**Background**

A brand that sells coding kits online to parents, clubs and schools needs a small programmable robot car with a WiFi camera. The BBC micro:bit V2 card is its controller. Children from eight up program the card, put it in the car and watch it drive on tables, smooth floors and printed mats. The kit travels by parcel, and torn leads and loose parts are the returns to avoid.

**Goals**

- Drive at 0.4 m/s on the level, climb a 10° ramp forwards and turn on the spot.
- Follow a dark line 20 mm wide and detect obstacles from 50 mm to 2 m.
- Aim the camera by hand from 25° down to 60° up. It keeps its angle while driving.
- Run for an hour of mixed use per charge, and charge in place from any USB supply.
- Let a child insert and remove the card without tools. Its display and buttons stay in reach.

**Constraints**

- 10,000 cars a year, at a middle price where every piece must earn its cost.
- At most 120 mm long, 120 mm wide and 125 mm high at any camera angle; under 250 g.
- Card: 51.6 mm wide, 1.6 mm thick, 42 mm long, for a 40-way edge connector at 1.27 mm.
- Toy-brick pins, 4.8 mm at 8 mm pitch, fit the camera and the car. At least three crocodile clips can be attached.
- Loads: 30 N pressing a brick onto the camera, 0.6 N m forcing it past its travel, 10 N on a card button, 10 N lifting the car by the card's lead.
- In a fall, taken as 200 g, the cell stays shut in. It is reached only with a tool and is certified to IEC 62133 and UN 38.3.
- Indoor use and charging, 5 to 35 °C.
- A damaged camera lead can be replaced without tools.
- The maker assembles in house and buys from the usual toy and electronics suppliers: moulders, press shops, machinists, casters, printers, rubber and wire firms, circuit assemblers.

**Design reasoning**

**What the car has to carry**

The car should weigh about 190 g, or 1.86 N. On a 10° ramp it needs 1.86 × sin 10° = 0.32 N, plus about 0.09 N of rolling drag.

The hard loads come from hands. A 30 N push on the camera's top acts 40 mm ahead of the axle. With the front support 59 mm ahead of the axle, that support takes about 21 N and each wheel about 5 N, weight included.

**Decisions**

1. **Two driven wheels and a ball.** A steered axle cannot turn on the spot. Four driven wheels scrub in a turn and need two more motors. I use two wheels, 86 mm apart, and a 10 mm steel ball in front.

2. **Wheel size and motor.** A 50:1 N20 gearmotor turns at 200 rpm at 3.7 V; on 44 mm wheels it misses 0.4 m/s once the cell falls below about 3.3 V. I use the 30:1, which turns at 200 × 50/30 = 333 rpm, and near empty, at 3.0 V, still at 270 rpm: π × 0.044 × 270/60 = 0.62 m/s before drag. A 30 mm wheel would then be just fast enough, but would hang the cell's cover 3 mm above the floor instead of 10. The ramp asks 0.41 N × 22 mm / 2 = 4.5 mN m per wheel, against 12 × 30/50 = 7.2 rated and 18 stalled. The wheel sits on the motor's 3 mm D-shaft, 11.5 mm out from the gearbox face, with no bearing of its own.

3. **The circuit board is the chassis.** A moulded tray under a board would add a tool, screws and height, and the board is needed anyway. The 1.6 mm FR4 narrows to 66 mm between the wheels. Under the 30 N push it sees 10.6 N × 23.5 mm = 249 N mm there, about 9 MPa before the holes; just ahead of the bridge, 21 N × 29 mm over 98 mm of board makes about 15 MPa. The motors lie flat against its underside, which puts the deck's top 28.6 mm above the floor.

4. **The card lies flat and leaves to the rear.** Standing upright, its top would reach about 75 mm, where the camera needs its pivot. Flat, the display and buttons face up. Lifting the car by the card's lead levers the socket about its front edge: 10 N × 47.9 / 9 = 53 N, shared by two locks soldered through the board near the card's mouth.

5. **A bridge over the card carries the camera.** A single post on the centre line would block the card or the sonar. The steel bridge straddles the 56 mm socket with 1.8 mm each side and ends 3.7 mm ahead of the card's display. Its height leaves 9 mm between the sonar and the camera case at 30° down, and lets the sonar lift 15 mm out of its socket with the camera level.

6. **Tilt by friction.** The pivot lies 5 mm behind the case, which gives 30° down and 71.5° up. Two ears hold one knuckle, which rubs on the left ear and stands 0.5 mm clear of the right one. Wave washers set the friction, estimated at 0.1 N m. The camera's weight needs 0.023 kg × 9.81 × 19 mm = 4 mN m. A thread-locking patch makes the screws turn with the camera, so they do not work loose.

7. **One 14500 lithium cell under the board.** It holds 3.7 V × 0.8 Ah = 2.96 Wh, or 1.06 h at the average 2.8 W. That average takes 2.7 W for the car with 50:1 gearmotors and adds what the 30:1 ones draw on top, 0.1 W on the level and 0.4 W on the ramp, with a tenth of the hour on ramps. An 18650 holds more, but its cover would hang 6 mm above the floor instead of 10 and run into the line board. The cell has its own cover and a keyed plug. The charger is set to work from 2 to 44 °C, read by a thermistor in the cell's sleeve.

8. **Line sensing behind the ball.** A small second board hangs on two 12 mm pillars and carries the ball and two reflective sensors. The sensors are 14 mm apart and 6.4 mm above the floor. Their outermost lenses are centred 9.3 mm from the centre line, inside a 20 mm line, but their rims reach 0.8 mm past its edge.

9. **Supply and wiring.** The cell feeds a resettable fuse, then a 3 A slide switch that cuts everything but the charger. A motor driver limits each motor to 0.68 A. A helper chip on the chassis board makes the motors' pulses, and its firmware must shut off a motor that draws over 0.3 A for a second. A 5 V step-up feeds camera and headlights; a 3.3 V regulator feeds the logic. Both motors and the camera have plugged leads. The camera's four wires loop above the card, and both ends pull out by hand.

**How each piece is made at 10,000 a year**

- Three boards: FR4, etched, placed and soldered. The camera board has four layers.
- Hubs, motor covers, cell cover, caster cup, camera shell and camera cover: injection-moulded ABS, with draft. The cup needs two slides and the shell three.
- Caster seat: moulded acetal, which slides well on steel.
- Tyres: natural rubber, pressed and cured, stripped off the core by stretching the lips.
- Bridge: 1.5 mm mild steel from a progressive die, tumbled and powder coated; 1.5 mm inner bends.
- Foam pads: one die-cut size for motors, cell and lens.
- Bought: gearmotors, cell, card, HC-SR04 sonar, OV2640 lens unit, ball, pillars, connectors, screws and inserts.

**Order of assembly**

1. Solder the boards.
2. Lay in the motors, add covers, nuts and screws, and plug them in.
3. Stick on the cell's pads, lay in and plug in the cell, and screw on its cover.
4. Screw the bridge through the deck into the cell cover's inserts.
5. Put ball and seat into the cup, screw it under the line board, and hang that board on its pillars.
6. Stretch the tyres over the hubs and press on the wheels.
7. Build the camera, fit it between the ears and set the friction.
8. Plug in the camera lead, the sonar and the card.

To change the cell, take out the card, the two bridge screws and the cover's own screw. That last screw keeps the cell shut in while the bridge is off.

**Check against the brief**

| Target | Verdict |
|---|---|
| 0.4 m/s | Met: 0.77 m/s at the cell's nominal 3.7 V and 0.62 m/s at 3.0 V, before drag, which takes about 7% at 3.0 V |
| 10° ramp | Torque met, 4.5 of 7.2 mN m; grip to be tested |
| Turn on the spot | Met: each wheel has its own reversible motor |
| 20 mm line | Lens centres inside it, 9.3 of 10 mm; reading at 6.4 mm, with the outer rims over the edge, to be tested |
| Obstacles, 50 mm to 2 m | Met by the module's rating, 20 mm to 4 m |
| Camera 25° down, 60° up | Met: 30° and 71.5° |
| Camera keeps its angle | To be tested; friction is an estimate |
| One hour | To be tested: 1.06 h with a new cell at an estimated average of 2.8 W; 32 minutes at the full 1.5 A |
| USB charging in place | Met from a USB charger, which gives at least 0.5 A for the 0.3 A drawn; to be tested on computers' ports, as USB 2.0 promises only 0.1 A to a device that, like this car, doesn't ask for more |
| Card without tools, display in reach | Met: 5.6 mm deep in its socket, with no latch; a child's pull to be tested; tilted right up, the camera overhangs the buttons, about 45 mm above them, and part of the display |
| Size | Met: 103 wide, 109 long, 101 high level, about 111 at the worst tilt |
| Under 250 g | Met by estimate: 190 g, range 160 to 220 |
| Brick pins, clips | Met on the camera, with eight 4.9 mm sockets at 8 mm pitch, and for clips, with four pads; a pin's hold in the deck's two holes, only 1.6 mm deep, to be tested |
| 30 N on the camera | To be tested |
| 0.6 N m at the stop | To be tested; about 90 N at the lower stop, 18 MPa in each ear; the flange behind them still to be worked out |
| 10 N on card or lead | To be tested; 27 N per socket lock |
| Cell in a fall | Cover arms see about 6 MPa from 40 N; to be tested |
| Cell behind a tool | Met: three screws |
| Cell certificates | To be obtained with the cell |
| 5 to 35 °C | Charging met, set for 2 to 44 °C; the rest to be tested |
| Camera lead without tools | Met: a plug at each end, with no screw over it |
| Parcel journey | Not shown: the packing isn't in the model yet; the packed kit needs a drop and shaking test for leads and loose parts |
| Price | Not costed; suppliers' prices at 10,000 a year are needed first |

**Open weak spots**

- A 30 N push on the camera makes 0.28 N m, more than the friction. The camera turns down to its stop unless it is held. Whether a child can be asked to hold it is an open question to the buyer.
- The wheels overhang plain bushes, and the open gearboxes have no seals against dust and hair. A shield at the shaft is to be worked out before release.
- There are no encoders, so straight running depends on matched motors.
- The lens barrel stands 1.6 mm proud of its surround.
- Stall protection depends on firmware. Should that fail, the 0.68 A limit lets a blocked motor heat up until it can burn a child. Safety in a stall without the firmware is missed. Before release each motor needs its own resettable fuse, its rating still to be worked out, that carries the ramp's current, 0.14 A plus the motor's own friction, and opens in a stall, which draws 0.47 A near empty and less behind the fuse's own resistance. The model lacks these two fuses.

design.py (build123d, millimetres) builds the pieces and their assembly, and ends with product, the parts list, where each made piece names the folder of its shop programs. Its other words: bodies: what moves as one, the first standing still; joins: how the copies of a body hold; joints: a tree, each at 0 in the pose drawn; holds_by: the pair that keeps a setting, or hand, or load; stops: copies that meet at the end of a range; rolls: how it runs on the floor; cables: drawn only; order: each copy with the way it comes from, and how far; show: about six seconds of the product at work; comes_out: pulls right out; slack: loose by nature, but captive; along: threaded on before the wire is fixed; yearly: how many are made in a year; spec: the ratings, loads, sizes and flows of such a product; drives: what moves each axis. Part 1 of 2:

FILE: design.py
"""Programmable camera robot car: a circuit-board chassis on two gearmotors and a ball caster, with a micro:bit and a tilting WiFi camera."""

import math

from build123d import *


BASE = (Align.CENTER, Align.CENTER, Align.MIN)
TOP = (Align.CENTER, Align.CENTER, Align.MAX)
SIDES = (1, -1)
pcb_t = 1.6
pin_pitch = 2.54
draft_angle = 1

# Wheels
tyre_d, tyre_w, tyre_crown, tyre_shoulder = 44, 17, 0.6, 1.8
tyre_mouth_d, tyre_lip_d, tyre_mouth = 34, 28.5, 3.5
tyre_stretch = 0.9
grooves, groove_w, groove_depth, groove_bow, groove_stagger, tread_rib = 20, 3, 1, 0.9, 1.6, 0.8
hub_d, hub_w, hub_wall = 38, tyre_w - 2 * tyre_mouth, 1.5  # rim inside the tyre
hub_boss_d, hub_eye_d, hub_ribs, hub_rib_t, hub_rib_h = 6.4, 3.4, 6, 1, 6
hub_play, crush_r, crush, crush_l, crush_angle = 0.04, 0.3, 0.1, 5, 120
wheel_x, axle_y, axle_z = 43, 1, tyre_d / 2

# N20 gearmotor, 30:1, with a 3 mm D-shaft
motor_h, motor_w, motor_l, gearbox_l, end_cap_l = 10, 12, 24, 9, 1.3
shaft_d, shaft_flat, shaft_l, shaft_round = 3, 2.5, 10, 2
bush_d, bush_l = 4, 0.7
gear_plate_t, gear_middle_z, gear_post, gear_pin = 0.8, -5.6, (3.5, 4.5), (-2.4, 3)
tag_y, tag_l = 3.6, 2.6
motor_face_x = 31.5
motor_x = motor_face_x - motor_l / 2

# Motor cover
clamp_wall, clamp_play, clamp_ear_y, clamp_ear_w, clamp_ear_h, clamp_nut_z = 1.2, 0.2, 10.3, 7.2, 3.6, 1.3
clamp_peg, clamp_peg_d, clamp_peg_h = (2.4, 7.7), 1.4, 1.2
clamp_rib_xs, clamp_rib_t, clamp_rib_gap = (-7.6, 3.4), 0.9, 0.1
m2_clear, m3_clear, tapping_pilot, tapping_clear = 2.2, 3.2, 1.7, 2.4
insert_d, insert_l, insert_mouth, insert_taper = 4, 4, 3.98, 0.02  # M3 heat-set insert; its knurl melts into a tapered hole

# Foam pad, one size for motors, cell and lens unit: about 10 N when squeezed
pad_l, pad_w, pad_r, pad_t, pad_squeeze = 8, 6, 1, 1, 0.3
pad_gap = pad_t - pad_squeeze

# Chassis board
under_z = axle_z + motor_h / 2
deck_z = under_z + pcb_t
board_r, nose_y, tail_y = 49.5, -21.5, -17
bay_x, bay_y, board_corner = 33, -22.5, 1.2
tail_w, tail_end, lobe_r, lobe_y = 21, 35, 7, 31
clip_angles, clip_r, clip_d, clip_notch_r, clip_notch = (-30, -18, 18, 30), 44.3, 4, 3, 0.7
brick_pitch, brick_d, brick_mouth_d, brick_mouth, brick_depth = 8, 4.9, 6.2, 0.8, 7.8  # toy-brick pin socket
deck_brick, deck_brick_d = (44, -28.5), 4.8

# Card socket and micro:bit V2 (edge connector: 40 ways at 1.27, card 51.6 x 1.6)
socket_w, socket_l, socket_h, socket_y = 56, 11.5, 10.5, -25
ways, way_pitch, contact_w, contact_t, contact_z, contact_tail, contact_foot = 40, 1.27, 0.5, 0.3, 9.3, 0.6, 2
socket_peg, socket_peg_d, socket_lock = (26.5, -7), 1.5, (24.5, -2.5)
card_w, card_l, card_corner, card_z, card_in = 51.6, 42, 3, 7.3, 5.6
ring_xs, ring_y, ring_d = (-21.5, -11.4, 0, 11.4, 21.5), 7.6, 6
finger_w, finger_l, finger_t, broad_ways = 0.9, 6.4, 0.3, 4
button_at, matrix_pitch, matrix_y, sound_port_at = (20, 21), 4, 21, (8.6, 32.7)

# HC-SR04 sonar
sonar_w, sonar_h, sonar_y = 45, 20, -50.3
can_x, can_d, can_l, can_wall = 13, 16, 12, 1.3
mesh_pitch, mesh_bar = 1.2, 0.3
sonar_header_y = 1.25 - sonar_h / 2
sonar_pin_y = sonar_y + pcb_t + 3.6

# Parts on the deck
switch_at, switch_w, switch_l, switch_h, switch_pitch = (-38.5, -40.5), 6.4, 12.7, 5.6, 4.7
knob_w, knob_h, knob_travel, knob_r, knob_grooves = 3.8, 4.6, 3, 1.2, 3
lamp_at, lamp_d, lamp_l, lamp_flange_d, lamp_pitch, lamp_back = (29.3, -45), 10, 13.5, 11, 1.8, 2.8
eye_at = (0, -67)
usb_angle, usb_r = 23, 47
usb_at = (usb_r * math.cos(math.radians(usb_angle)), nose_y - usb_r * math.sin(math.radians(usb_angle)))
usb_legs = [(s * 2.5, 1.45) for s in SIDES]  # USB micro-B
port_at = (33.6, -41.3)
capacitors_at = [(-29.5, -5.5), (29.5, -17)]
capacitor_angles = (90, 270)  # the base's cut corners mark the plus lead and lie over the plus pad
pixel_at, microphone_at, microphone_pitch = (27.4, 7), (-27.4, 15), 1.9
buzzer_at = (11.5, 17.5)  # beside the way of the card's USB plug
ph_pitch, ph_w, ph_h, ph_floor, plug_h = 2, 4.5, 6, 1.5, 8  # JST PH
xh_pitch, xh_w, xh_h, xh_plug_h = 2.5, 5.75, 7, 9.8  # JST XH
lead_socket_at, motor_socket_at, cell_socket_at = (28.8, 15.2), (4.5, 17), (0, -10.7)

# Wired 14500 cell and its cover
cell_d, cell_l, cell_y, cell_play, cell_end_play, cell_pad_x = 14.5, 52.5, -23.5, 0.2, 0.75, 15
cell_lead_x, cell_lead_z, cell_notch = -10, 4, (8, 6)
cover_screw_at, cover_post_d, cover_post_h = (11.5, -11), 5, 6.5
trough_wall, trough_arm_t, trough_rib_t, trough_rib_h = 1.5, 2, 1.4, 10
trough_boss_d, trough_boss_h, trough_peg_x = 8, 5.5, 18
cell_z = pad_gap + cell_d / 2
trough_r, trough_l = cell_d / 2 + cell_play, cell_l + 2 * cell_end_play
trough_peg_y = -trough_r - trough_wall / 2 - 0.15

# Line board and ball caster
pillar_h, pillar_af, pillar_at = 12, 5, (8.6, -44)
line_z = under_z - pillar_h - pcb_t
line_w, line_shoulder_y, line_shoulder_r, line_neck_y, line_corner = 25, -56, 8, -63.3, 2
line_end_y, line_header_at, line_sensor_at = -33.2, (9.7, -52.7), (7, -37.8)
line_pins = [(sx * pin_pitch / 2, sy * pin_pitch / 2) for sy in SIDES for sx in SIDES]
# TCRT5000, seen from its lenses with the LED toward +y: anode, cathode, collector, emitter; two snap pegs and a polarising pin
sensor_legs = [(-1.27, 2.75), (1.27, 2.75), (-1.27, -2.75), (1.27, -2.75)]
sensor_pegs, sensor_peg_d, sensor_key = [(-1.9, 0), (1.9, 0)], 2.5, [(2.45, -4.65)]
caster_y, caster_r, caster_ear_r, caster_pitch, caster_skirt, caster_ear_h = -58, 8.3, 3.8, 15, -0.3, 7
window_angle, window_w, window_z = 50, 3, 4.9
ball_d, ball_play, caster_lip, seat_z, seat_recess, seat_recess_r = 10, 0.15, -2.2, 2.6, 1.3, 2.3
latch_t, latch_gap, latch_tip, latch_root, barb_h, barb_l, barb_land, barb_play = 1, 0.9, 13, 80, 0.85, 2.7, 1.3, 0.1  # the seat's snap arms; tip and root are angles from a window
latch_z = window_z + window_w / 2 - barb_play
caster_top = line_z - ball_d / 2

# Bridge
sheet_t, bend_r = 1.5, 1.5
bridge_y, bridge_w, bridge_h, leg_x, foot_x = -29, 7.5, 38.4, 29.8, 40.6
foot_screw_x, foot_slot = 36, (34.3, 38.8)
foot_slot_w = 3.4
flange_x, flange_top, flange_r = 23, 54.2, 3
ear_x, ear_w, ear_relief, window_r = 11, 8, 1.5, 0.7
ear_end, ear_tip_w, ear_tip_r = 3.5, 6.6, 3
pivot_y, pivot_z, washer_t, washer_d, wave_d = -30, 75.5, 0.5, 7, 6

# Camera case; its own z runs from the back to the lens
case_w, case_h, case_l, case_r, case_chamfer, case_wall, case_draft = 48, 32, 19.7, 3, 0.2, 1.8, 0.75
case_back_y, case_z, brick_z = -35, 85.3, 4.3
cover_w, cover_h, cover_r, cover_t, cover_in = 45.5, 29.5, 2.1, 1.8, 1.2
cover_lift = 0.3  # the cover stands off its rebate, so that its screws clamp the board
cover_rim, panel_depth, field, field_h = 2, 0.4, (33, 22), 0.3
surround, surround_corner, surround_r, surround_h = (21, 14.5), 3.2, 1.6, 1.2
lens_d, lens_l = 8, 10.2
lens_base, lens_base_h, flex_w, flex_t, flex_bow, flex_socket_x = 8.5, 4.5, 12.5, 0.3, 0.9, 12.2
collar_t, collar_play, collar_depth, collar_lead = 1.1, 0.1, 2.2, 0.6
camera_board_xs, camera_board_h, camera_board_z = (-16.9, 21.8), 27.6, 11.2  # the WiFi aerial overhangs the -x edge
case_screws, case_peg = [(19, 11.2), (19, -11.2), (-14.2, -11.2)], (-14.2, 11.2)  # no metal beside the aerial
case_post_w, case_head_d, case_head_z, cover_boss_d, case_peg_d, case_peg_h = 7, 4.6, 8.9, 4.6, 2.2, 4.5
header_at, header_w, header_base, header_h = (9.1, 3.6), 5.8, 3.3, 11  # KF2510
header_plug, header_plug_y, plug_window = (10.7, 4.8, 12.7), 0.55, (11.4, 6.4)
knuckle_r, fork_play, seat_r, seat_h, knuckle_core, knuckle_hollow = 4, 0.5, 3.8, 1.9, (17, 4.2), 1
knuckle_y, knuckle_z = pivot_z - case_z, case_back_y - pivot_y
knuckle_ends = {1: ear_x, -1: ear_x - fork_play}  # it rubs on the left ear and stands clear of the right one
insert_sunk = 0.2
cover_z = case_l - cover_in
camera_face_z = camera_board_z + pcb_t
tilt_down, tilt_up = 30, 71.5

wire_d, cell_wire_d = 0.9, 1.2  # 28 and 24 AWG


def mirrored(x, y):
    return [(s * x, y) for s in SIDES]


def corners(x, y):
    return [(sx * x, sy * y) for sx in SIDES for sy in SIDES]


def turned(at, angle, points):
    """Points of a part that stands at a place, turned by an angle."""
    c, s = math.cos(math.radians(angle)), math.sin(math.radians(angle))
    return [(at[0] + x * c - y * s, at[1] + x * s + y * c) for x, y in points]


def row(count, pitch, at=(0, 0), angle=0):
    return turned(at, angle, [((i - (count - 1) / 2) * pitch, 0) for i in range(count)])


def beneath(at, angle, points):
    """Where the points of a part fall when it hangs under a board."""
    return turned(at, angle, [(-x, y) for x, y in points])


def edges_at(piece, z):
    return piece.edges().filter_by(Plane.XY).filter_by_position(Axis.Z, z - 0.01, z + 0.01)


def clip_places(r):
    return [(r * math.sin(math.radians(a)), tail_y + r * math.cos(math.radians(a))) for a in clip_angles]


def beside_motors(x, y):
    return turned((0, axle_y), 0, corners(x, y))


line_sensors = [(at, -90 * s) for at, s in zip(mirrored(*line_sensor_at), SIDES)]  # across the car, their keys inward

# Holes of the boards, by what goes through them: (diameter, places)
chassis_holes = {
    "brick": (deck_brick_d, mirrored(*deck_brick)),
    "clip": (clip_d, clip_places(clip_r)),
    "bridge": (m3_clear, mirrored(foot_screw_x, bridge_y)),
    "pillar": (m3_clear, mirrored(*pillar_at)),
    "clamp": (m2_clear, beside_motors(motor_x, clamp_ear_y)),
    "clamp peg": (clamp_peg_d + 0.2, beside_motors(motor_x + clamp_peg[0], clamp_peg[1])),
    "socket peg": (socket_peg_d + 0.1, mirrored(socket_peg[0], socket_y + socket_peg[1])),
    "socket lock": (1.3, mirrored(socket_lock[0], socket_y + socket_lock[1])),
    "cover peg": (clamp_peg_d + 0.2, mirrored(trough_peg_x, cell_y + trough_peg_y)),
    "cover screw": (tapping_clear, [cover_screw_at]),
    "switch": (1.4, row(3, switch_pitch, switch_at, 90)),
    "left lamp": (0.9, row(4, lamp_pitch, lamp_at)),
    "right lamp": (0.9, row(4, lamp_pitch, (-lamp_at[0], lamp_at[1]))),
    "eye": (0.9, row(3, pin_pitch, eye_at)),
    "usb": (0.85, turned(usb_at, 90 - usb_angle, usb_legs)),
    "port": (0.8, row(4, ph_pitch, port_at)),
    "lead": (0.8, row(4, ph_pitch, lead_socket_at, 90)),
    "left motor": (0.8, row(2, ph_pitch, motor_socket_at)),
    "right motor": (0.8, row(2, ph_pitch, (-motor_socket_at[0], motor_socket_at[1]))),
    "microphone": (0.7, row(2, microphone_pitch, microphone_at)),
    "sonar entry": (1.2, row(4, pin_pitch, (0, sonar_pin_y))),
    "sonar": (0.9, row(4, pin_pitch, (0, sonar_pin_y + pin_pitch))),
    "line": (1, turned(line_header_at, 0, line_pins)),
    "cell": (1, row(3, xh_pitch, cell_socket_at, 180)),
}
line_holes = {
    "pillar": (m3_clear, mirrored(*pillar_at)),
    "caster": (tapping_clear, row(2, caster_pitch, (0, caster_y), 90)),
    "header": chassis_holes["line"],
    "left sensor": (1, beneath(*line_sensors[0], sensor_legs)),
    "right sensor": (1, beneath(*line_sensors[1], sensor_legs)),
    "sensor peg": (sensor_peg_d, [p for place in line_sensors for p in beneath(*place, sensor_pegs)]),
    "sensor key": (1, [p for place in line_sensors for p in beneath(*place, sensor_key)]),
}
camera_holes = {
    "screw": (tapping_clear, case_screws),
    "peg": (case_peg_d + 0.2, [case_peg]),
    "lead": (1.1, row(4, pin_pitch, header_at)),
}


# ---- Circuit boards

def make_chassis_board():
    with BuildPart() as board:
        with BuildSketch() as plan:
            with Locations((0, nose_y), (0, tail_y)):
                Circle(board_r)
            Rectangle(tail_w, tail_end, align=(Align.CENTER, Align.MIN))
            with Locations((0, lobe_y)):
                Circle(lobe_r)
            with Locations(*mirrored(bay_x + board_r / 2, bay_y)):
                Rectangle(board_r, 2 * board_r, align=(Align.CENTER, Align.MIN), mode=Mode.SUBTRACT)
            fillet([v for v in plan.vertices() if v.Y > bay_y - 0.1 and abs(v.X) > 1], board_corner)
            with Locations(*clip_places(board_r + clip_notch_r - clip_notch)):
                Circle(clip_notch_r, mode=Mode.SUBTRACT)
        extrude(amount=pcb_t)
        for d, places in chassis_holes.values():
            with Locations(*places):
                Hole(d / 2)
    return board.part


def make_line_board():
    with BuildPart() as board:
        with BuildSketch() as plan:
            tip_y = caster_y - caster_pitch / 2
            half = [(caster_ear_r, tip_y), (caster_ear_r, line_neck_y), (line_w / 2, line_shoulder_y), (line_w / 2, line_end_y)]
            Polygon(*half, *[(-x, y) for x, y in reversed(half)], align=None)
            for y, radius in ((line_shoulder_y, line_shoulder_r), (line_neck_y, line_corner), (line_end_y, line_corner)):
                fillet(plan.vertices().filter_by_position(Axis.Y, y - 0.01, y + 0.01), radius)
            with Locations((0, tip_y)):
                Circle(caster_ear_r)
        extrude(amount=pcb_t)
        for d, places in line_holes.values():
            with Locations(*places):
                Hole(d / 2)
    return board.part


def make_camera_board():
    with BuildPart() as board:
        with BuildSketch():
            with Locations((sum(camera_board_xs) / 2, 0)):
                RectangleRounded(camera_board_xs[1] - camera_board_xs[0], camera_board_h, 1.5)
        extrude(amount=pcb_t)
        for d, places in camera_holes.values():
            with Locations(*places):
                Hole(d / 2)
    return board.part


# ---- Wheel; its own z points outward along the axle

def make_tyre():
    r, half, bore = tyre_d / 2, tyre_w / 2, (hub_d - tyre_stretch) / 2
    with BuildPart() as groove:  # one bowed groove of the outer row, with a crowned floor
        with BuildSketch(Plane.YZ.offset(bore)):
            with BuildLine():
                start, end = tread_rib / 2, half + 0.5
                walls = [(groove_stagger + s * groove_w) / 2 for s in SIDES]
                for y in walls:
                    ThreePointArc((y, start), (y + groove_bow, (start + end) / 2), (y, end))
                for z in (start, end):
                    Line(*[(y, z) for y in walls])
            make_face()
        extrude(amount=r - bore + 1)
        with BuildSketch(Plane.XZ):
            with BuildLine():
                edge = r - groove_depth - tyre_crown * ((half + 1) / half) ** 2
                ThreePointArc((edge, half + 1), (r - groove_depth, 0), (edge, -half - 1))
                Polyline((edge, -half - 1), (0, -half - 1), (0, half + 1), (edge, half + 1))
            make_face()
        revolve(axis=Axis.Z, mode=Mode.SUBTRACT)
    with BuildPart() as tyre:
        with BuildSketch(Plane.XZ) as section:
            with BuildLine():
                lip = [(r - tyre_crown, half), (tyre_mouth_d / 2, half), (tyre_lip_d / 2, hub_w / 2), (bore, hub_w / 2)]
                Polyline(*lip, *[(x, -z) for x, z in reversed(lip)])
                ThreePointArc((r - tyre_crown, half), (r, 0), (r - tyre_crown, -half))
            make_face()
            fillet(section.vertices().group_by(Axis.X)[-1], tyre_shoulder)
        revolve(axis=Axis.Z)
        with PolarLocations(0, grooves, start_angle=180 / grooves):
            add([groove.part, groove.part.rotate(Axis.X, 180)], mode=Mode.SUBTRACT)
    return tyre.part


def d_section(d, flat):
    """The section of a D-shaft, its flat toward +x."""
    with BuildSketch() as section:
        Circle(d / 2)
        with Locations((flat - d / 2, 0)):
            Rectangle(d, d, align=(Align.MIN, Align.CENTER), mode=Mode.SUBTRACT)
    return section.sketch


def make_hub():
    face, web = hub_w / 2, hub_w / 2 - hub_wall
    mouth, floor = motor_face_x + shaft_round - wheel_x, motor_face_x + shaft_l - wheel_x
    with BuildPart() as hub:
        with BuildSketch(Plane.XZ) as section:  # rim, face, and a boss that is cored from the face
            r, boss, eye = hub_d / 2, hub_boss_d / 2, hub_eye_d / 2
            Polygon((0, mouth), (boss - 0.25, mouth), (boss, web), (r - hub_wall - 0.1, web), (r - hub_wall + 0.1, -face), (r, -face), (r - 0.12, face - 0.5), (r - 0.6, face),
                    (eye, face), (eye - 0.12, floor + hub_wall), (0, floor + hub_wall), align=None)
            fillet([v for v in section.vertices() if abs(v.Y - web) < 0.01], 0.5)
        revolve(axis=Axis.Z)
        with BuildSketch(Plane.XY.offset(web)):
            with PolarLocations(hub_d / 4 + 0.7, hub_ribs):
                Rectangle(hub_d / 2 - 3.2, hub_rib_t + 0.1)
        extrude(amount=-hub_rib_h, taper=draft_angle / 2)
        fillet(hub.edges(Select.NEW).filter_by_position(Axis.Z, web - hub_rib_h + 0.1, web + 0.1), 0.3)
        with BuildSketch(Plane.XY.offset(mouth)):  # 3 mm D-shaft, pressed in to the floor
            add(d_section(shaft_d + hub_play, shaft_flat + hub_play / 2))
        extrude(amount=floor - mouth, mode=Mode.SUBTRACT)
        with PolarLocations(shaft_d / 2 + crush_r - crush, 2, start_angle=crush_angle, angular_range=4 * (180 - crush_angle)):  # two crush ribs hold the shaft against its flat
            with Locations((0, 0, floor)):
                Cylinder(crush_r, crush_l, align=TOP)
            with Locations((0, 0, floor - crush_l)):
                Cone(crush_r / 4, crush_r, 1, align=TOP)
        with Locations((0, 0, mouth)):
            Cone(shaft_d / 2 + 0.3, shaft_d / 2 - 0.6, 0.9, align=BASE, mode=Mode.SUBTRACT)
    return hub.part


# ---- Motor cover; its own z points away from the board

bay_h, motor_pad_x = motor_h + pad_gap, sum(clamp_rib_xs) / 2
clamp_l, clamp_w, clamp_h = motor_l + clamp_play + 2 * clamp_wall, motor_w + clamp_play + 2 * clamp_wall, bay_h + clamp_wall


def make_motor_cover():
    lean = 2 * motor_h * math.tan(math.radians(draft_angle / 2))
    with BuildPart() as cover:
        with BuildSketch():
            RectangleRounded(clamp_l + lean, clamp_w + lean, 1.2)
        extrude(amount=clamp_h, taper=draft_angle / 2)
        fillet(cover.edges().group_by(Axis.Z)[-1], 0.8)
        with BuildSketch():
            SlotCenterToCenter(2 * clamp_ear_y, clamp_ear_w, rotation=90)
        extrude(amount=clamp_ear_h, taper=draft_angle)
        fillet([e for e in cover.edges(Select.NEW) if e.center().Z > 0.1 and abs(e.center().Y) > clamp_w / 2 - 0.5], 0.4)
        with BuildSketch():  # the bay of a 10 x 12 x 24 gearmotor
            Rectangle(motor_l + clamp_play + lean, motor_w + clamp_play + lean)
        extrude(amount=bay_h, taper=draft_angle / 2, mode=Mode.SUBTRACT)
        fillet(edges_at(cover, bay_h).filter_by(Axis.X), 0.6)
        with Locations(*[(x, 0, bay_h) for x in clamp_rib_xs]):  # the ears seat on the board and a foam pad presses the motor; these ribs stop it under a knock
            Box(clamp_rib_t, pad_w, pad_gap - clamp_rib_gap, align=TOP)
        chamfer(cover.faces().sort_by(Axis.Z)[0].inner_wires()[0].edges(), 0.3)
        for s, width, depth in ((1, bush_d + 0.5, motor_h / 2 + bush_d / 2 + 0.2), (-1, 2 * tag_y + 2, motor_h - 2)):  # notches for the bush and the tags
            with BuildSketch():
                with Locations((s * clamp_l / 2, 0)):
                    Rectangle(4, width + 0.3)
            extrude(amount=depth, taper=draft_angle, mode=Mode.SUBTRACT)
        with BuildSketch(Plane.XY.offset(clamp_ear_h)):  # pockets for M2 lock nuts
            with Locations(*row(2, 2 * clamp_ear_y, angle=90)):
                RegularPolygon(4.1 / 2, 6, major_radius=False)
        extrude(amount=clamp_nut_z - clamp_ear_h, taper=draft_angle, mode=Mode.SUBTRACT)
        with Locations(*row(2, 2 * clamp_ear_y, angle=90)):
            Hole(m2_clear / 2)
        with Locations(*row(2, 2 * clamp_peg[1], (clamp_peg[0], 0), 90)):
            Cone(clamp_peg_d / 2 - 0.15, clamp_peg_d / 2, clamp_peg_h, align=TOP)
    return cover.part


def make_foam_pad():  # adhesive on its underside; drawn at its free thickness
    with BuildPart() as pad:
        with BuildSketch():
            RectangleRounded(pad_l, pad_w, pad_r)
        extrude(amount=pad_t)
    return pad.part


# ---- Cell cover, about the middle of its rim; its own z points away from the board

trough_ears = mirrored(foot_screw_x, bridge_y - cell_y)
trough_post = (-cover_screw_at[0], cover_screw_at[1] - cell_y)


def insert_hole(depth):
    """The hole for a heat-set insert along +z, with a lead-in."""
    r, lead = insert_mouth / 2, 0.3
    with BuildPart() as hole:
        Cone(r, r - depth * insert_taper / 2, depth, align=BASE)
        Cone(r + 2 * lead, r - lead / 2, 2.5 * lead)
    return hole.part


def trough(wall):
    """The cell's room, grown by a wall."""
    r, middle = trough_r + wall, cell_z - cell_play
    rim = r + middle * math.tan(math.radians(draft_angle))
    with BuildPart() as room:
        with BuildSketch(Plane.YZ):
            with BuildLine():
                Polyline((-r, middle), (-rim, 0), (rim, 0), (r, middle))
                ThreePointArc((r, middle), (0, middle + r), (-r, middle))
            make_face()
        extrude(amount=trough_l / 2 + wall, both=True)
        draft(room.faces().filter_by(Axis.X), Plane.XY, draft_angle)
        fillet([e for end in room.faces().filter_by(lambda f: abs(f.normal_at().X) > 0.9) for e in end.edges() if e.center().Z > 0.1], 0.4 + wall)
    return room.part


def make_cell_cover():
    ear_y = trough_ears[0][1]
    with BuildPart() as cover:
        add(trough(trough_wall))
        with BuildSketch():  # two ribbed arms reach under the bridge's feet
            with Locations((0, ear_y)):
                Rectangle(2 * foot_screw_x, trough_boss_d - 2)
        extrude(amount=trough_arm_t, taper=draft_angle)
        with BuildPart() as rib:  # it deepens toward the trough
            with BuildSketch():
                with Locations((0, ear_y)):
                    Rectangle(2 * foot_screw_x - insert_d - 1, trough_rib_t + 0.1)
            extrude(amount=trough_rib_h, taper=draft_angle / 2)
            chamfer(rib.edges().group_by(Axis.Z)[-1].filter_by(Axis.Y), trough_rib_h - trough_boss_h + 0.5)
        with Locations(*trough_ears):  # the bridge's screws draw these bosses' inserts against the board
            Cone(trough_boss_d / 2, trough_boss_d / 2 - 0.1, trough_boss_h, align=BASE)
            add(insert_hole(trough_boss_h), mode=Mode.SUBTRACT)
        with BuildSketch():  # the cover's own screw keeps the cell shut in while the bridge is off
            with Locations((trough_post[0], trough_post[1] - 3 * cover_post_d / 8)):
                Rectangle(trough_rib_t + 0.1, cover_post_d)
        extrude(amount=cover_post_h - 0.5, taper=draft_angle / 2)
        with Locations(trough_post):
            Cone(cover_post_d / 2, cover_post_d / 2 - 0.1, cover_post_h, align=BASE)
            Cone(tapping_pilot / 2 + 0.05, tapping_pilot / 2 - 0.05, cover_post_h - 1, align=BASE, mode=Mode.SUBTRACT)
            Cone(tapping_clear / 2, tapping_pilot / 2 - 0.1, 0.5, align=BASE, mode=Mode.SUBTRACT)
        add(trough(0), mode=Mode.SUBTRACT)
        with BuildSketch():  # notch for the lead
            with Locations((-cell_lead_x, trough_r + trough_wall / 2)):
                Rectangle(cell_notch[0], 3 * trough_wall)
        extrude(amount=cell_notch[1], taper=3 * draft_angle, mode=Mode.SUBTRACT)
        with Locations(*mirrored(trough_peg_x, trough_peg_y)):
            Cone(clamp_peg_d / 2 - 0.15, clamp_peg_d / 2, clamp_peg_h, align=TOP)
    return cover.part


# ---- Ball caster, about the ball's centre; the cup's windows lie on its own x

def caster_window(s):
    with BuildPart() as window:
        with BuildSketch(Plane.YZ.offset(s * (caster_r + 0.5))):
            with Locations((0, window_z)):
                Rectangle(window_w + 0.1, window_w + 0.1)
        extrude(amount=-s * 4.2, taper=draft_angle)
    return window.part


def make_caster_cup():
    room, ears = ball_d / 2 + ball_play, row(2, caster_pitch, angle=window_angle)
    with BuildPart() as cup:
        with BuildSketch(Plane.XZ) as section:  # the cup, with a lip that keeps the ball in
            Polygon((0, caster_top), (0, caster_lip), (room + 0.8, caster_lip), (caster_r - 0.15, caster_skirt), (caster_r, caster_top), align=None)
            fillet(section.vertices().sort_by_distance((caster_r, caster_skirt, 0))[0], 1)
        revolve(axis=Axis.Z)
        with Locations(*[(x, y, caster_top) for x, y in ears]):
            Cone(caster_ear_r - 0.12, caster_ear_r, caster_ear_h, align=TOP)
        fillet([e for e in cup.edges(Select.NEW) if e.bounding_box().size.Z > caster_ear_h / 2], 1.5)
        with BuildSketch(Plane.XZ):
            with BuildLine():
                RadiusArc((0, -room), (room, 0), -room)
                Polyline((room, 0), (room + 0.1, caster_top - 0.4), (room + 0.4, caster_top), (0, caster_top), (0, -room))
            make_face()
        revolve(axis=Axis.Z, mode=Mode.SUBTRACT)
        add([caster_window(s) for s in SIDES], mode=Mode.SUBTRACT)
        with Locations(*[(x, y, caster_top) for x, y in ears]):
            Hole(tapping_pilot / 2, caster_ear_h - 1.2)
    return cup.part


def sector(r_in, r_out, start, end):
    with BuildSketch() as ring:
        with BuildLine():
            arcs = [CenterArc((0, 0), r, start, end - start) for r in (r_in, r_out)]
            for u in (0, 1):
                Line(arcs[0] @ u, arcs[1] @ u)
        make_face()
    return ring.sketch


def latch_relief():
    """What frees one snap arm of the caster seat: the room over it, and the slot behind it and round its tip."""
    r = ball_d / 2 + ball_play
    slot_r, clear = r - latch_t - latch_gap, -2 * latch_tip
    with BuildPart() as relief:
        with BuildSketch(Plane.XY.offset(latch_z)):
            add(sector(slot_r, r + 1, clear, latch_root))
        extrude(amount=caster_top - latch_z + 0.5, taper=-draft_angle)
        for r_out, end in ((r - latch_t, latch_root), (r + 1, -latch_tip)):
            with BuildSketch(Plane.XY.offset(latch_z)):
                add(sector(slot_r, r_out, clear, end))
            extrude(amount=seat_z - latch_z, taper=draft_angle)
    return relief.part


def make_caster_seat():
    r = ball_d / 2 + ball_play
    with BuildPart() as seat:
        with BuildSketch(Plane.XZ):
            Polygon((0, seat_z), (r - 0.4, seat_z), (r - 0.1, seat_z + 0.4), (r, caster_top), (seat_recess_r, caster_top), (seat_recess_r - 0.3, caster_top - seat_recess), (0, caster_top - seat_recess), align=None)
            with Locations((0, -ball_play)):  # wider than the ball, which bears on its crown and cannot wedge
                Circle(r + 0.02, mode=Mode.SUBTRACT)
        revolve(axis=Axis.Z)
        with BuildPart(mode=Mode.PRIVATE) as barb:  # it snaps into a window of the cup, so that ball and seat stay in when the caster is off
            with BuildSketch(Plane.XZ.rotated((0, 0, -latch_tip))):
                Polygon((r - latch_t / 2, latch_z - barb_l), (r - 0.15, latch_z - barb_l), (r + barb_h - 0.03, latch_z - barb_land), (r + barb_h, latch_z), (r - latch_t / 2, latch_z), align=None)
            revolve(axis=Axis.Z, revolution_arc=2 * latch_tip)
        with PolarLocations(0, 2):
            add(barb.part)
            add(latch_relief(), mode=Mode.SUBTRACT)
    return seat.part


# ---- Bridge, about the deck under the middle of its bar

flange_y = bridge_w / 2 + bend_r
ear_y, ear_z = pivot_y - bridge_y, pivot_z - deck_z
ear_root_x = ear_x + sheet_t + bend_r
flange_window = (2 * ear_root_x + sheet_t, ear_w + 2 * ear_relief)


def make_bridge():
    t, r, h = sheet_t, bend_r, bridge_h
    with BuildPart() as bridge:
        with BuildSketch(Plane.XZ) as arch:
            Polygon((0, h - t), (leg_x, h - t), (leg_x, 0), (foot_x, 0), (foot_x, t), (leg_x + t, t), (leg_x + t, h), (0, h), align=None)
            for places, radius in ((((leg_x, h - t), (leg_x + t, t)), r), (((leg_x, 0), (leg_x + t, h)), r + t)):
                fillet([v for v in arch.vertices() if any(math.dist((v.X, v.Y), p) < 0.01 for p in places)], radius)
        extrude(amount=bridge_w / 2, both=True)
        with BuildSketch():
            SlotOverall(2 * foot_x, bridge_w)
            with Locations((sum(foot_slot) / 2, 0)):
                SlotOverall(foot_slot[1] - foot_slot[0], foot_slot_w, mode=Mode.SUBTRACT)
        extrude(amount=h, mode=Mode.INTERSECT)
        with BuildSketch(Plane.YZ) as upright:
            Polygon((0, h - t), (flange_y + t, h - t), (flange_y + t, flange_top), (flange_y, flange_top), (flange_y, h), (0, h), align=None)
            for place, radius in (((flange_y, h), r), ((flange_y + t, h - t), r + t)):
                fillet(upright.vertices().sort_by_distance((*place, 0))[0], radius)
        extrude(amount=flange_x)
        fillet(bridge.edges().filter_by(Axis.Y).group_by(Axis.Z)[-1].sort_by(Axis.X)[-1], flange_r)
        with BuildSketch(Plane.XZ.offset(-flange_y)):
            with Locations((0, ear_z)):
                RectangleRounded(*flange_window, window_r)
                Rectangle(2 * flange_x, ear_w, mode=Mode.SUBTRACT)
                Rectangle(2 * ear_root_x, ear_w)
        extrude(amount=-t, mode=Mode.SUBTRACT)
        with BuildPart():
            with BuildSketch(Plane.XY.offset(ear_z)) as ear:
                tip = ear_y - ear_end
                Polygon((ear_x, tip), (ear_x + t, tip), (ear_x + t, flange_y), (ear_root_x + 1, flange_y), (ear_root_x + 1, flange_y + t), (ear_x, flange_y + t), align=None)
                for place, radius in (((ear_x + t, flange_y), r), ((ear_x, flange_y + t), r + t)):
                    fillet(ear.vertices().sort_by_distance((*place, 0))[0], radius)
            extrude(amount=ear_w / 2, both=True)
            with BuildSketch(Plane.YZ) as side:  # the ear widens toward its root
                edge = [(tip, ear_tip_w / 2), (flange_y - r, ear_w / 2), (flange_y + 2 * t, ear_w / 2)]
                Polygon(*[(y, ear_z - z) for y, z in edge], *[(y, ear_z + z) for y, z in reversed(edge)], align=None)
                fillet(side.vertices().group_by(Axis.X)[0], ear_tip_r)
                with Locations((ear_y, ear_z)):
                    Circle(m3_clear / 2, mode=Mode.SUBTRACT)
            extrude(amount=flange_x, mode=Mode.INTERSECT)
        mirror(about=Plane.YZ)
    return bridge.part


# ---- Camera case

# Each brick socket's plane lies on the outer face, with its z pointing into the case.
brick_planes = [Plane((x, case_h / 2, brick_z), x_dir=(1, 0, 0), z_dir=(0, -1, 0)) for x, _ in row(4, brick_pitch)]
brick_planes += [Plane((s * case_w / 2, y, brick_z), x_dir=(0, 1, 0), z_dir=(-s, 0, 0)) for s in SIDES for y, _ in row(2, brick_pitch)]
case_lean = math.tan(math.radians(case_draft))
brick_face = (case_l - brick_z) * case_lean


def drafted_block(w, h, r, z, height, angle):
    """A block with round corners that narrows from z over its height, up or down."""
    with BuildPart() as block:
        with BuildSketch(Plane.XY.offset(z)):
            RectangleRounded(w, h, r)
        extrude(amount=height)
        draft([f for f in block.faces() if abs(f.normal_at().Z) < 0.5], Plane.XY.offset(z), math.copysign(angle, height))
    return block.part


def pivot_bore(s):
    """Half of the knuckle's bore: a lead-in, the insert's seat and room for the screw's tip"""
    end = knuckle_ends[s]
    with BuildPart() as bore:
        with Locations(Plane((s * end, knuckle_y, knuckle_z), z_dir=(-s, 0, 0))):
            add(insert_hole(insert_l + 1.5))
            Cone(m3_clear / 2 + 0.1 + end * insert_taper / 2, m3_clear / 2 + 0.1, end, align=BASE)
    return bore.part


def make_camera_shell():
    with BuildPart() as sleeve:  # one brick socket's sleeve, standing on the back wall
        with BuildSketch():
            Rectangle(brick_d + 2.1, brick_depth)
        extrude(amount=brick_z + brick_d / 2 + 1, taper=case_draft)
        fillet(sleeve.edges().group_by(Axis.Z)[-1].filter_by(Axis.Y), 3.2)
    with BuildPart() as shell:
        add(drafted_block(case_w, case_h, case_r, case_l, -case_l, case_draft))
        fillet(shell.edges().group_by(Axis.Z)[0], 0.8)
        chamfer(shell.edges().group_by(Axis.Z)[-1], case_chamfer)
        add(drafted_block(case_w - 2 * case_wall, case_h - 2 * case_wall, case_r - case_wall, case_l, case_wall - case_l, case_draft), mode=Mode.SUBTRACT)
        add(drafted_block(cover_w + 0.3, cover_h + 0.3, cover_r, case_l, -cover_in - cover_lift, draft_angle), mode=Mode.SUBTRACT)  # the rebate for the cover
        for plane in brick_planes:
            middle = plane.origin + plane.z_dir * (brick_face + brick_depth / 2 + 1.2)
            with Locations(Location((middle.X, middle.Y, 0), 90 * abs(plane.z_dir.X))):
                add(sleeve.part)
        with Locations(*case_screws):  # posts that carry the board, on feet that tie them to the sleeves
            add(drafted_block(case_post_w, case_post_w, 1.5, 1, camera_board_z - 1, case_draft))
            add(drafted_block(case_post_w + 1.4, case_post_w + 1.4, 1.5, 1, brick_z + 1.3, case_draft))
        with Locations((case_peg[0], case_peg[1] + 1.2)):  # a rib carries the board's fourth corner, and its peg locates board and cover
            add(drafted_block(case_peg_d + 0.5, 5.4, 0.3, 1, camera_board_z - 1, case_draft))
        with Locations((*case_peg, camera_board_z)):
            Cone(case_peg_d / 2, case_peg_d / 2 - 0.06, case_peg_h, align=BASE)
        chamfer(edges_at(shell, camera_board_z + case_peg_h), 0.3)
        with Locations(*case_screws):  # wells that lead the screws in and core the posts
            Cone(case_head_d / 2 + 0.65, case_head_d / 2, case_head_z, align=BASE, mode=Mode.SUBTRACT)
            Cylinder(tapping_clear / 2, camera_board_z, align=BASE, mode=Mode.SUBTRACT)
        with BuildSketch():  # the lead's plug stands out of this window, above the bridge's flange
            with Locations(header_at):
                RectangleRounded(*plug_window, 0.3)
        extrude(amount=case_wall, taper=draft_angle, mode=Mode.SUBTRACT)
        for plane in brick_planes:
            with Locations(plane):
                Cylinder(brick_d / 2, brick_face + brick_depth, align=BASE, mode=Mode.SUBTRACT)
                Cylinder(brick_mouth_d / 2, brick_face + brick_mouth, align=BASE, mode=Mode.SUBTRACT)
        with BuildPart() as knuckle:  # one knuckle for both pivot screws
            with BuildSketch(Plane.YZ.offset(-knuckle_ends[-1])):
                with BuildLine():
                    root = knuckle_r - knuckle_z * math.tan(math.radians(draft_angle))
                    Polyline(*[(knuckle_y + y, z) for y, z in ((-knuckle_r, knuckle_z), (-root, 0), (root, 0), (knuckle_r, knuckle_z))])
                    ThreePointArc((knuckle_y + knuckle_r, knuckle_z), (knuckle_y, knuckle_z - knuckle_r), (knuckle_y - knuckle_r, knuckle_z))
                make_face()
            extrude(amount=sum(knuckle_ends.values()))
            draft(knuckle.faces().filter_by(Axis.X), Plane.XY.offset(knuckle_z), -draft_angle / 2)
            chamfer([e for end in knuckle.faces().filter_by(lambda f: abs(f.normal_at().X) > 0.9) for e in end.edges() if e.center().Z < -0.1], 0.4)
        with BuildSketch(Plane.YZ.offset(ear_x - 1)):  # a seat for the left ear's round tip lines up the screws
            with Locations((knuckle_y, 0)):
                Rectangle(2 * knuckle_r - 1.2, seat_h, align=(Align.CENTER, Align.MAX))
            with Locations((knuckle_y, knuckle_z)):
                Circle(seat_r, mode=Mode.SUBTRACT)
        extrude(amount=sheet_t + 0.8)
        add([pivot_bore(s) for s in SIDES], mode=Mode.SUBTRACT)
        with Locations((0, knuckle_y)):  # cores the knuckle's root
            add(drafted_block(*knuckle_core, 1, case_wall, -case_wall - knuckle_hollow, 3 * draft_angle), mode=Mode.SUBTRACT)
    return shell.part


def surround_block(inset, z):
    """The lens surround, or its hollow: cut corners and sloping sides."""
    with BuildPart() as block:
        with BuildSketch(Plane.XY.offset(z)) as outline:
            Rectangle(surround[0] - 2 * inset, surround[1] - 2 * inset)
            chamfer(outline.vertices(), surround_corner - 0.6 * inset)
        extrude(amount=surround_h, taper=40)
        fillet([e for e in block.edges() if e.bounding_box().size.Z > surround_h / 2], surround_r)
    return block.part


def make_camera_cover():
    panel_z, base_z, pocket = cover_t - panel_depth, camera_face_z + lens_base_h - cover_z, lens_base + 2 * collar_play
    with BuildPart() as cover:
        with BuildSketch():
            RectangleRounded(cover_w, cover_h, cover_r)
        extrude(amount=cover_t, taper=draft_angle)
        fillet(cover.edges().group_by(Axis.Z)[-1], 0.5)
        with BuildSketch(Plane.XY.offset(cover_t)):
            RectangleRounded(cover_w - 2 * cover_rim, cover_h - 2 * cover_rim, 1.5)
        extrude(amount=-panel_depth, taper=45, mode=Mode.SUBTRACT)
        with BuildSketch(Plane.XY.offset(panel_z)):
            RectangleRounded(*field, 3)
        extrude(amount=field_h, taper=45)
        add(surround_block(0, panel_z + field_h))
        add(surround_block(1, 0), mode=Mode.SUBTRACT)  # the surround is hollow behind
        with BuildPart() as collar:  # a square collar with a lead-in centres the lens unit's base
            add(drafted_block(pocket + 2 * collar_t, pocket + 2 * collar_t, 1.2, surround_h, base_z - collar_depth - surround_h, draft_angle / 2))
            with BuildSketch(Plane.XY.offset(surround_h)):
                Rectangle(pocket - 0.04, pocket - 0.04)
            extrude(amount=base_z - collar_depth - surround_h, taper=-draft_angle / 2, mode=Mode.SUBTRACT)
            chamfer(collar.faces().sort_by(Axis.Z)[0].inner_wires()[0].edges(), collar_lead)
        with BuildSketch(Plane.XY.offset(surround_h)):  # four ledges press the base's corners onto its foam pad
            with PolarLocations(lens_d / 2 + 1.4, 4, start_angle=45):
                Rectangle(2.2, 0.9)
        extrude(amount=base_z - surround_h, taper=draft_angle)
        with Locations(*case_screws, case_peg):  # bosses that clamp the board
            Cone(cover_boss_d / 2 - 0.1, cover_boss_d / 2, cover_z - camera_face_z, align=TOP)
            fillet([e for e in edges_at(cover, 0) if e.is_closed], 0.45)
        for d, places in ((tapping_pilot, case_screws), (case_peg_d, [case_peg])):
            with Locations(*[(x, y, 0.5) for x, y in places]):
                Cone(d / 2 + 0.04, d / 2 - 0.04, cover_z - camera_face_z + 0.5, align=TOP, mode=Mode.SUBTRACT)
        Hole(lens_d / 2 + 0.1)
        with Locations((0, 0, surround_h)):
            Cone(lens_d / 2 + 0.25, lens_d / 2 + 0.1, 0.3, align=BASE, mode=Mode.SUBTRACT)
    return cover.part


# ---- Bought: gearmotor, about the middle of its face, shaft along +z

def make_gearbox():
    with BuildPart() as frame:
        for z in (-gear_plate_t, gear_middle_z, -gearbox_l):
            with BuildSketch(Plane.XY.offset(z)):
                RectangleRounded(motor_h, motor_w, 0.8)
            extrude(amount=gear_plate_t)
        with Locations(gear_post, (-gear_post[0], -gear_post[1])):
            Cylinder(1.2, gearbox_l, align=TOP)
        Cylinder(bush_d / 2, bush_l, align=BASE)
        Cylinder(shaft_d / 2 + 0.02, 2 * gear_plate_t, mode=Mode.SUBTRACT)
        with Locations((0, 0), gear_pin, (-gear_pin[0], -gear_pin[1])):
            Hole(0.5)
    return frame.part


def make_gear_train():  # the cluster gears as their pitch circles
    other = (-gear_pin[0], -gear_pin[1])
    stages = [(gear_pin, 1, -2.5, 1.5), (gear_pin, 2.5, -3.3, 0.8), ((0, 0), 1.4, -3.6, 1.1), ((0, 0), 2.8, -4.5, 0.9), (other, 1.1, -4.6, 1.1), (other, 2.5, -7.4, 1), ((0, 0), 1.4, -7.8, 1.6)]
    with BuildPart() as gears:
        with Locations(gear_pin, other):
            Cylinder(0.5, gearbox_l, align=TOP)
        for at, r, z, width in stages:
            with Locations((*at, z)):
                Cylinder(r, width, align=BASE)
    return gears.part


def make_output_shaft():
    with BuildPart() as shaft:
        with BuildSketch(Plane.XY.offset(shaft_round)):
            add(d_section(shaft_d, shaft_flat))
        extrude(amount=shaft_l - shaft_round)
        chamfer(shaft.edges().group_by(Axis.Z)[-1], 0.2)
        with Locations((0, 0, shaft_round)):
            Cylinder(shaft_d / 2, shaft_round + 2.45, align=TOP)
        with Locations((0, 0, -gear_plate_t - 0.05)):
            Cylinder(2.8, 1.3, align=TOP)
    return shaft.part


def can_section():
    with BuildSketch() as section:
        Circle(motor_w / 2)
        Rectangle(motor_h, motor_w, mode=Mode.INTERSECT)
    return section.sketch


def make_motor_can():
    with BuildPart() as can:
        with BuildSketch(Plane.XY.offset(-gearbox_l)):
            add(can_section())
        extrude(amount=gearbox_l + end_cap_l - motor_l)
        with Locations(*[(x, y, -16) for x, y in corners(motor_h / 2, 1.7)]):
            Box(0.5, 0.7, 4.5, mode=Mode.SUBTRACT)
        with Locations(*[Plane((0, s * motor_w / 2, -gearbox_l - 2), z_dir=(0, s, 0)) for s in SIDES]):  # vents
            Hole(0.7, 0.6)
    return can.part


def make_motor_end_cap():
    with BuildPart() as cap:
        with BuildSketch(Plane.XY.offset(-motor_l)):
            add(can_section())
        extrude(amount=end_cap_l)
        with Locations((0, 0, -motor_l)):
            Cylinder(2.4, 1.1, align=TOP)
    return cap.part


def make_motor_tags():
    with BuildPart() as tags:
        with Locations(*[(0, s * tag_y, -motor_l) for s in SIDES]):
            Box(1.5, 0.3, tag_l, align=TOP)
            with Locations((0, 0, 0.8 - tag_l)):
                Cylinder(0.4, 1, rotation=(90, 0, 0), mode=Mode.SUBTRACT)
    return tags.part


# ---- Bought: soldered parts, each about its place on the board, +z away from it

lead_l = pcb_t + 0.8


def make_card_socket():
    with BuildPart() as body:
        Box(socket_w, socket_l, socket_h, align=(Align.CENTER, Align.MAX, Align.MIN))
        chamfer(body.edges().filter_by(Axis.Y).group_by(Axis.Z)[-1], 0.4)
        with Locations((0, 0, card_z - 0.02)):
            Box(card_w + 0.3, card_in, pcb_t + 0.15, align=(Align.CENTER, Align.MAX, Align.MIN), mode=Mode.SUBTRACT)
        chamfer(body.faces().sort_by(Axis.Y)[-1].inner_wires()[0].edges(), 0.4)
        with Locations((0, -0.8, card_z + 1)):
            Box(ways * way_pitch, socket_l - 3, contact_z + contact_t - card_z - 1, align=(Align.CENTER, Align.MAX, Align.MIN), mode=Mode.SUBTRACT)
        add([make_socket_contacts(), make_socket_locks()], mode=Mode.SUBTRACT)
        with Locations(*mirrored(*socket_peg)):
            Cylinder(socket_peg_d / 2, 1.2, align=TOP)
    return body.part


def make_socket_contacts():  # drawn as far into the card as they are sprung
    y, z, t, touch = -socket_l - contact_tail, contact_z, contact_t, card_z + pcb_t - 0.2
    with BuildPart() as contacts:
        with BuildSketch(Plane.YZ.offset(-contact_w / 2), mode=Mode.PRIVATE) as strip:
            Polygon((y - contact_foot, 0), (y + t, 0), (y + t, z), (-7, z), (-3, touch), (-1.5, z - 0.1), (-1.5, z + t - 0.1), (-3, touch + t), (-7, z + t), (y, z + t), (y, t), (y - contact_foot, t), align=None)
        one = extrude(strip.sketch, amount=contact_w, mode=Mode.PRIVATE)
        with Locations(*row(ways, way_pitch)):
            add(one)
    return contacts.part


def make_socket_locks():  # two barbed plates in the housing, soldered through the board near the card's mouth
    with BuildPart() as locks:
        with Locations(*mirrored(*socket_lock)):
            Box(0.5, 3, 4, align=BASE)
            Box(0.5, 1, pcb_t, align=TOP)
            with Locations((0, 0, 3)):
                Box(0.5, 3.6, 1, align=BASE)
    return locks.part


def make_switch_base():
    with BuildPart() as base:
        Box(switch_w - 0.8, switch_l, switch_h - 0.4, align=BASE)
        with Locations((0, 0, 2)):
            Box(switch_w - 1.6, switch_l - 1.6, switch_h, align=BASE, mode=Mode.SUBTRACT)
        with Locations(*row(3, switch_pitch, angle=90)):
            Box(1.2, 0.5, lead_l, align=TOP)
    return base.part


def make_switch_frame():
    with BuildPart() as frame:
        Box(switch_w, switch_l, switch_h, align=BASE)
        fillet(frame.edges().filter_by(Axis.Y).group_by(Axis.Z)[-1], 0.5)
        Box(switch_w - 0.8, switch_l, switch_h - 0.4, align=BASE, mode=Mode.SUBTRACT)
        Box(knob_w + 0.2, knob_w + knob_travel, 2 * switch_h, mode=Mode.SUBTRACT)
    return frame.part


def make_switch_slider():
    with BuildPart() as slider:
        with Locations((0, 0, 2.05)):
            Box(switch_w - 1.7, knob_w + knob_travel + 1, switch_h - 2.5, align=BASE)
            Box(knob_w, knob_w, switch_h + knob_h - 2, align=BASE)
        fillet(slider.edges().group_by(Axis.Z)[-1].filter_by(Axis.X), knob_r)
        with Locations(*[(x, y, switch_h + knob_h) for x, y in row(knob_grooves, 1, angle=90)]):
            Cylinder(0.25, knob_w, rotation=(0, 90, 0), mode=Mode.SUBTRACT)
    return slider.part


def make_headlight():
    r = lamp_d / 2
    with BuildPart() as lens:
        with BuildSketch(Plane.XY.offset(lamp_flange_d / 2)):
            with BuildLine():
                Polyline((0, -lamp_back - lamp_l), (0, -lamp_back), (lamp_flange_d / 2, -lamp_back), (lamp_flange_d / 2, -lamp_back - 2), (r, -lamp_back - 2), (r, r - lamp_back - lamp_l))
                RadiusArc((r, r - lamp_back - lamp_l), (0, -lamp_back - lamp_l), r)
            make_face()
        revolve(axis=Axis((0, 0, lamp_flange_d / 2), (0, 1, 0)))
        add(make_headlight_leads(), mode=Mode.SUBTRACT)
    return lens.part


def make_headlight_leads():
    z = lamp_flange_d / 2
    with BuildPart() as leads:
        with Locations(*row(4, lamp_pitch)):
            with Locations((0, 0, z + 0.25)):
                Box(0.5, 0.5, z + 0.25 + lead_l, align=TOP)
            with Locations((0, 0, z)):
                Box(0.5, lamp_back + 5, 0.5, align=(Align.CENTER, Align.MAX, Align.CENTER))
        with Locations((0, -lamp_back - 5.5, z)):
            Box(3 * lamp_pitch + 0.5, 2, 0.5)
    return leads.part


def make_infrared_receiver():
    with BuildPart() as eye:
        Box(6, 3.6, 7.2, align=BASE)
        chamfer(eye.edges().group_by(Axis.Z)[-1], 0.4)
        with Locations((0, -1.2, 4.6)):
            Sphere(2.3)
        with Locations(*row(3, pin_pitch)):
            Box(0.5, 0.4, lead_l, align=TOP)
    return eye.part


def make_usb_socket():  # USB micro-B, mouth toward -y
    with BuildPart() as shell:
        with BuildSketch(Plane.XZ.offset(-2.1)):
            Polygon((-2.7, 0), (2.7, 0), (3.75, 1), (3.75, 2.45), (-3.75, 2.45), (-3.75, 1), align=None)
        extrude(amount=5)
        with BuildSketch(Plane.XZ.offset(-0.7)):
            Polygon((-2.6, 0.3), (2.6, 0.3), (3.45, 1.1), (3.45, 2.15), (-3.45, 2.15), (-3.45, 1.1), align=None)
            with Locations((0, 1.55)):
                Rectangle(5, 0.6, mode=Mode.SUBTRACT)
        extrude(amount=4, mode=Mode.SUBTRACT)
        with Locations(*mirrored(2.2, -0.6)):
            with Locations((0, 0, 2.45)):
                Box(0.7, 1, 0.35, align=TOP, mode=Mode.SUBTRACT)
        with Locations(*usb_legs):
            Box(0.3, 0.6, pcb_t, align=TOP)
    return shell.part

def make_jst_socket(poles, pitch=ph_pitch, width=ph_w, height=ph_h):
    length = (poles + 1) * pitch - 0.1
    with BuildPart() as socket:
        Box(length, width, height, align=BASE)
        with Locations((0, 0, ph_floor)):
            Box(length - 1, width - 1, height, align=BASE, mode=Mode.SUBTRACT)
            with Locations((0, width / 2, 0.5)):  # keyway
                Box((poles - 1) * pitch - 1, 2, height, align=BASE, mode=Mode.SUBTRACT)
        with Locations((0, 0, height)):
            Box(length, 0.9, 2.5, align=TOP, mode=Mode.SUBTRACT)
        with Locations(*[(x, y, -lead_l) for x, y in row(poles, pitch)]):
            Cylinder(0.3, lead_l + height - 1, align=BASE)
    return socket.part


def make_jst_plug(poles, pitch=ph_pitch, width=ph_w, height=ph_h, mated=plug_h):
    length = (poles + 1) * pitch - 0.1
    with BuildPart() as plug:
        with Locations((0, 0, ph_floor)):
            Box(length - 1.05, width - 1.05, mated - ph_floor, align=BASE)
            with Locations((0, width / 2 - 0.5, 0.7)):  # key
                Box((poles - 1) * pitch - 1.2, 1, height - ph_floor, align=BASE)
        with Locations((0, 0, mated)):
            Box(length - 0.1, width, mated - height - 0.8, align=TOP)
        with Locations(*row(poles, pitch)):
            Hole(0.29)
            with Locations((0, 0, mated)):
                Cylinder(0.65, 2, align=TOP, mode=Mode.SUBTRACT)
    return plug.part


def make_camera_header():  # KF2510, four ways, its tails clipped; the wall keys the plug
    with BuildPart() as header:
        Box(4 * pin_pitch, header_w, header_base, align=BASE)
        with Locations((0, 0.5 - header_w / 2)):
            Box(2 * pin_pitch, 1, header_h, align=BASE)
        with Locations(*[(x, y, -pcb_t - 0.6) for x, y in row(4, pin_pitch)]):
            Cylinder(0.32, pcb_t + header_h, align=BASE)
    return header.part


def make_header_plug():
    length, width, height = header_plug
    with BuildPart() as plug:
        with Locations((0, header_plug_y, header_base)):
            Box(length, width, height, align=BASE)
            with Locations(*mirrored(pin_pitch + 0.6, -width / 2)):  # polarising ribs
                Box(0.8, 1.6, 5.5, align=BASE)
        with Locations(*row(4, pin_pitch)):
            Hole(0.31)
            with Locations((0, 0, header_base + height)):
                Box(1.3, 1.3, 2, align=TOP, mode=Mode.SUBTRACT)
    return plug.part


def make_capacitor_can():
    with BuildPart() as can:
        with Locations((0, 0, 0.9)):
            Cylinder(3.15, 5.3, align=BASE)
        fillet(can.edges().group_by(Axis.Z)[-1], 0.4)
        with Locations((0, 0, 2)):
            Torus(3.35, 0.45, mode=Mode.SUBTRACT)
    return can.part


def make_capacitor_base():
    with BuildPart() as base:
        Box(6.6, 6.6, 0.9, align=BASE)
        chamfer(base.edges().filter_by(Axis.Z).group_by(Axis.X)[0], 1)
    return base.part


def make_colour_led():
    with BuildPart() as led:
        Box(5, 5, 1.6, align=BASE)
        with Locations((0, 0, 1.6)):
            Cone(1.8, 2, 0.3, align=TOP, mode=Mode.SUBTRACT)
    return led.part


def make_microphone():
    with BuildPart() as microphone:
        Cylinder(2.25, 2.2, align=BASE)
        fillet(microphone.edges().group_by(Axis.Z)[-1], 0.3)
        with Locations(*row(2, microphone_pitch)):
            Cylinder(0.22, lead_l, align=TOP)
    return microphone.part


def make_buzzer():
    with BuildPart() as buzzer:
        Box(5, 5, 2, align=BASE)
        chamfer(buzzer.edges().filter_by(Axis.Z), 0.5)
        with Locations((0, 0, 2)):
            Hole(0.5, 0.6)
    return buzzer.part


def make_sonar_socket():  # bottom entry
    with BuildPart() as socket:
        with Locations((0, 1, 0)):
            Box(4 * pin_pitch + 0.4, 4.6, 4.6, align=BASE)
        with Locations(*row(4, pin_pitch)):
            Hole(0.31)
        with Locations(*row(4, pin_pitch, (0, pin_pitch))):
            Cylinder(0.3, lead_l, align=TOP)
    return socket.part


def make_line_socket():
    with BuildPart() as socket:
        Box(2 * pin_pitch + 0.4, 2 * pin_pitch, 8.5, align=BASE)
        with Locations(*[(x, y, 8.5) for x, y in line_pins]):
            CounterSinkHole(0.31, 0.7, 6.5)
        with Locations(*line_pins):
            Cylinder(0.3, lead_l, align=TOP)
    return socket.part


def make_line_header():
    with BuildPart() as header:
        Box(2 * pin_pitch, 2 * pin_pitch, 2.5, align=BASE)
        with Locations(*[(x, y, -lead_l) for x, y in line_pins]):
            Cylinder(0.32, lead_l + 8.5, align=BASE)
    return header.part


def make_line_sensor():  # TCRT5000
    with BuildPart() as sensor:
        Box(5.8, 10.2, 5.2, align=BASE)
        chamfer(sensor.edges().filter_by(Axis.Z).group_by(Axis.Y)[-1], 1.65)
        Box(5.8, 1, 7, align=BASE)
        with Locations(*[(x, y, 5.2) for x, y in row(2, 4.6, angle=90)]):
            Sphere(1.5)
        with Locations(*sensor_legs):
            Cylinder(0.25, lead_l, align=TOP)
        with Locations(*sensor_pegs):
            Box(1, 1.8, lead_l, align=TOP)
        with Locations(*sensor_key):
            Cylinder(0.4, 1, align=TOP)
    return sensor.part


def make_cell():  # an IEC 14500 cell, sleeved with its protection board and thermistor
    with BuildPart() as cell:
        Cylinder(cell_d / 2, cell_l)
        fillet(cell.edges().filter_by(GeomType.CIRCLE), 0.8)
    return cell.part


# ---- Bought: sonar, about the middle of its board's front, cans along +z

def make_sonar_board():
    with BuildPart() as board:
        Box(sonar_w, sonar_h, pcb_t, align=TOP)
        with Locations(*corners(sonar_w / 2 - 1.6, sonar_h / 2 - 1.6)):
            Hole(0.8)
    return board.part


def make_sonar_can():
    with BuildPart() as can:
        Cylinder(can_d / 2, can_l, align=BASE)
        fillet(can.edges().group_by(Axis.Z)[-1], 0.5)
        with Locations((0, 0, can_l)):
            Hole(can_d / 2 - can_wall, can_l - 3)
        with Locations((0, 0, 3)):  # the element's horn
            Cone(1.5, 3.8, 5.5, align=BASE)
        with Locations((0, 0, 8.5)):
            Cone(0.5, 3.5, 1.5, align=TOP, mode=Mode.SUBTRACT)
    return can.part


def make_sonar_mesh():
    r = can_d / 2 - can_wall
    with BuildPart() as mesh:
        with Locations((0, 0, 3)):
            Cylinder(r, can_l - 3.5, align=BASE)
            Cylinder(2, 1, align=BASE, mode=Mode.SUBTRACT)
        with Locations((0, 0, 3.4)):
            Cylinder(r - 0.4, can_l - 4.2, align=BASE, mode=Mode.SUBTRACT)
        with BuildSketch(Plane.XY.offset(can_l)):
            with Locations(*[p for p in GridLocations(mesh_pitch, mesh_pitch, 10, 10).local_locations if p.position.length < r - 1]):
                Rectangle(mesh_pitch - mesh_bar, mesh_pitch - mesh_bar)
        extrude(amount=-1, mode=Mode.SUBTRACT)
    return mesh.part


def make_sonar_crystal():
    with BuildPart() as crystal:
        with BuildSketch():
            SlotOverall(11, 4.6)
        extrude(amount=0.5)
        with BuildSketch():
            SlotOverall(10, 3.7)
        extrude(amount=3.5)
        fillet(crystal.edges().group_by(Axis.Z)[-1], 0.4)
    return crystal.part


def make_sonar_joints():  # the header's soldered ends
    with BuildPart() as joints:
        with Locations(*row(4, pin_pitch)):
            Cone(0.85, 0.35, 0.6, align=BASE)
            Cylinder(0.3, 1.1, align=BASE)
    return joints.part


def make_sonar_chip():
    with BuildPart() as chip:
        Box(3.9, 8.6, 1.5, align=TOP)
        Box(6, 8, 0.3, align=TOP)
    return chip.part


def make_sonar_header():  # four angled pins at 2.54
    back = sonar_y + pcb_t - sonar_pin_y
    with BuildPart() as header:
        Box(4 * pin_pitch, 2.5, 2.5, align=TOP)
        with Locations(*row(4, pin_pitch)):
            Box(0.64, 0.64, 0.32 - back, align=TOP)
            with Locations((0, 0, back)):
                Cylinder(0.32, 7, rotation=(90, 0, 0), align=BASE)
    return header.part


# ---- Bought: micro:bit V2, about the middle of its contact edge, underside at z = 0

def card_outline():
    with BuildSketch() as plan:
        Rectangle(card_w, card_l, align=(Align.CENTER, Align.MIN))
        fillet(plan.vertices().group_by(Axis.Y)[-1], card_corner)
        fillet(plan.vertices().group_by(Axis.Y)[0], 1)
        with Locations(*[(x, -2.2) for x in ring_xs]):
            Circle(3, mode=Mode.SUBTRACT)
        with Locations(*[(x, ring_y) for x in ring_xs]):
            Circle(ring_d / 2, mode=Mode.SUBTRACT)
        with Locations(sound_port_at):
            Circle(0.5, mode=Mode.SUBTRACT)
    return plan.sketch


def make_controller_fingers():  # twenty narrow and five broad; the plating is drawn as an inlay
    broad = (broad_ways - 1) * way_pitch + finger_w
    with BuildPart() as fingers:
        with BuildSketch(Plane.XY.offset(pcb_t)):
            with Locations(*[(x, y) for x, y in row(ways, way_pitch) if min(abs(x - ring) for ring in ring_xs) > broad / 2]):
                Rectangle(finger_w, finger_l, align=(Align.CENTER, Align.MIN))
            with Locations(*[(x, 0) for x in ring_xs]):
                Rectangle(broad, finger_l, align=(Align.CENTER, Align.MIN))
            add(card_outline(), mode=Mode.INTERSECT)
        extrude(amount=-finger_t)
    return fingers.part
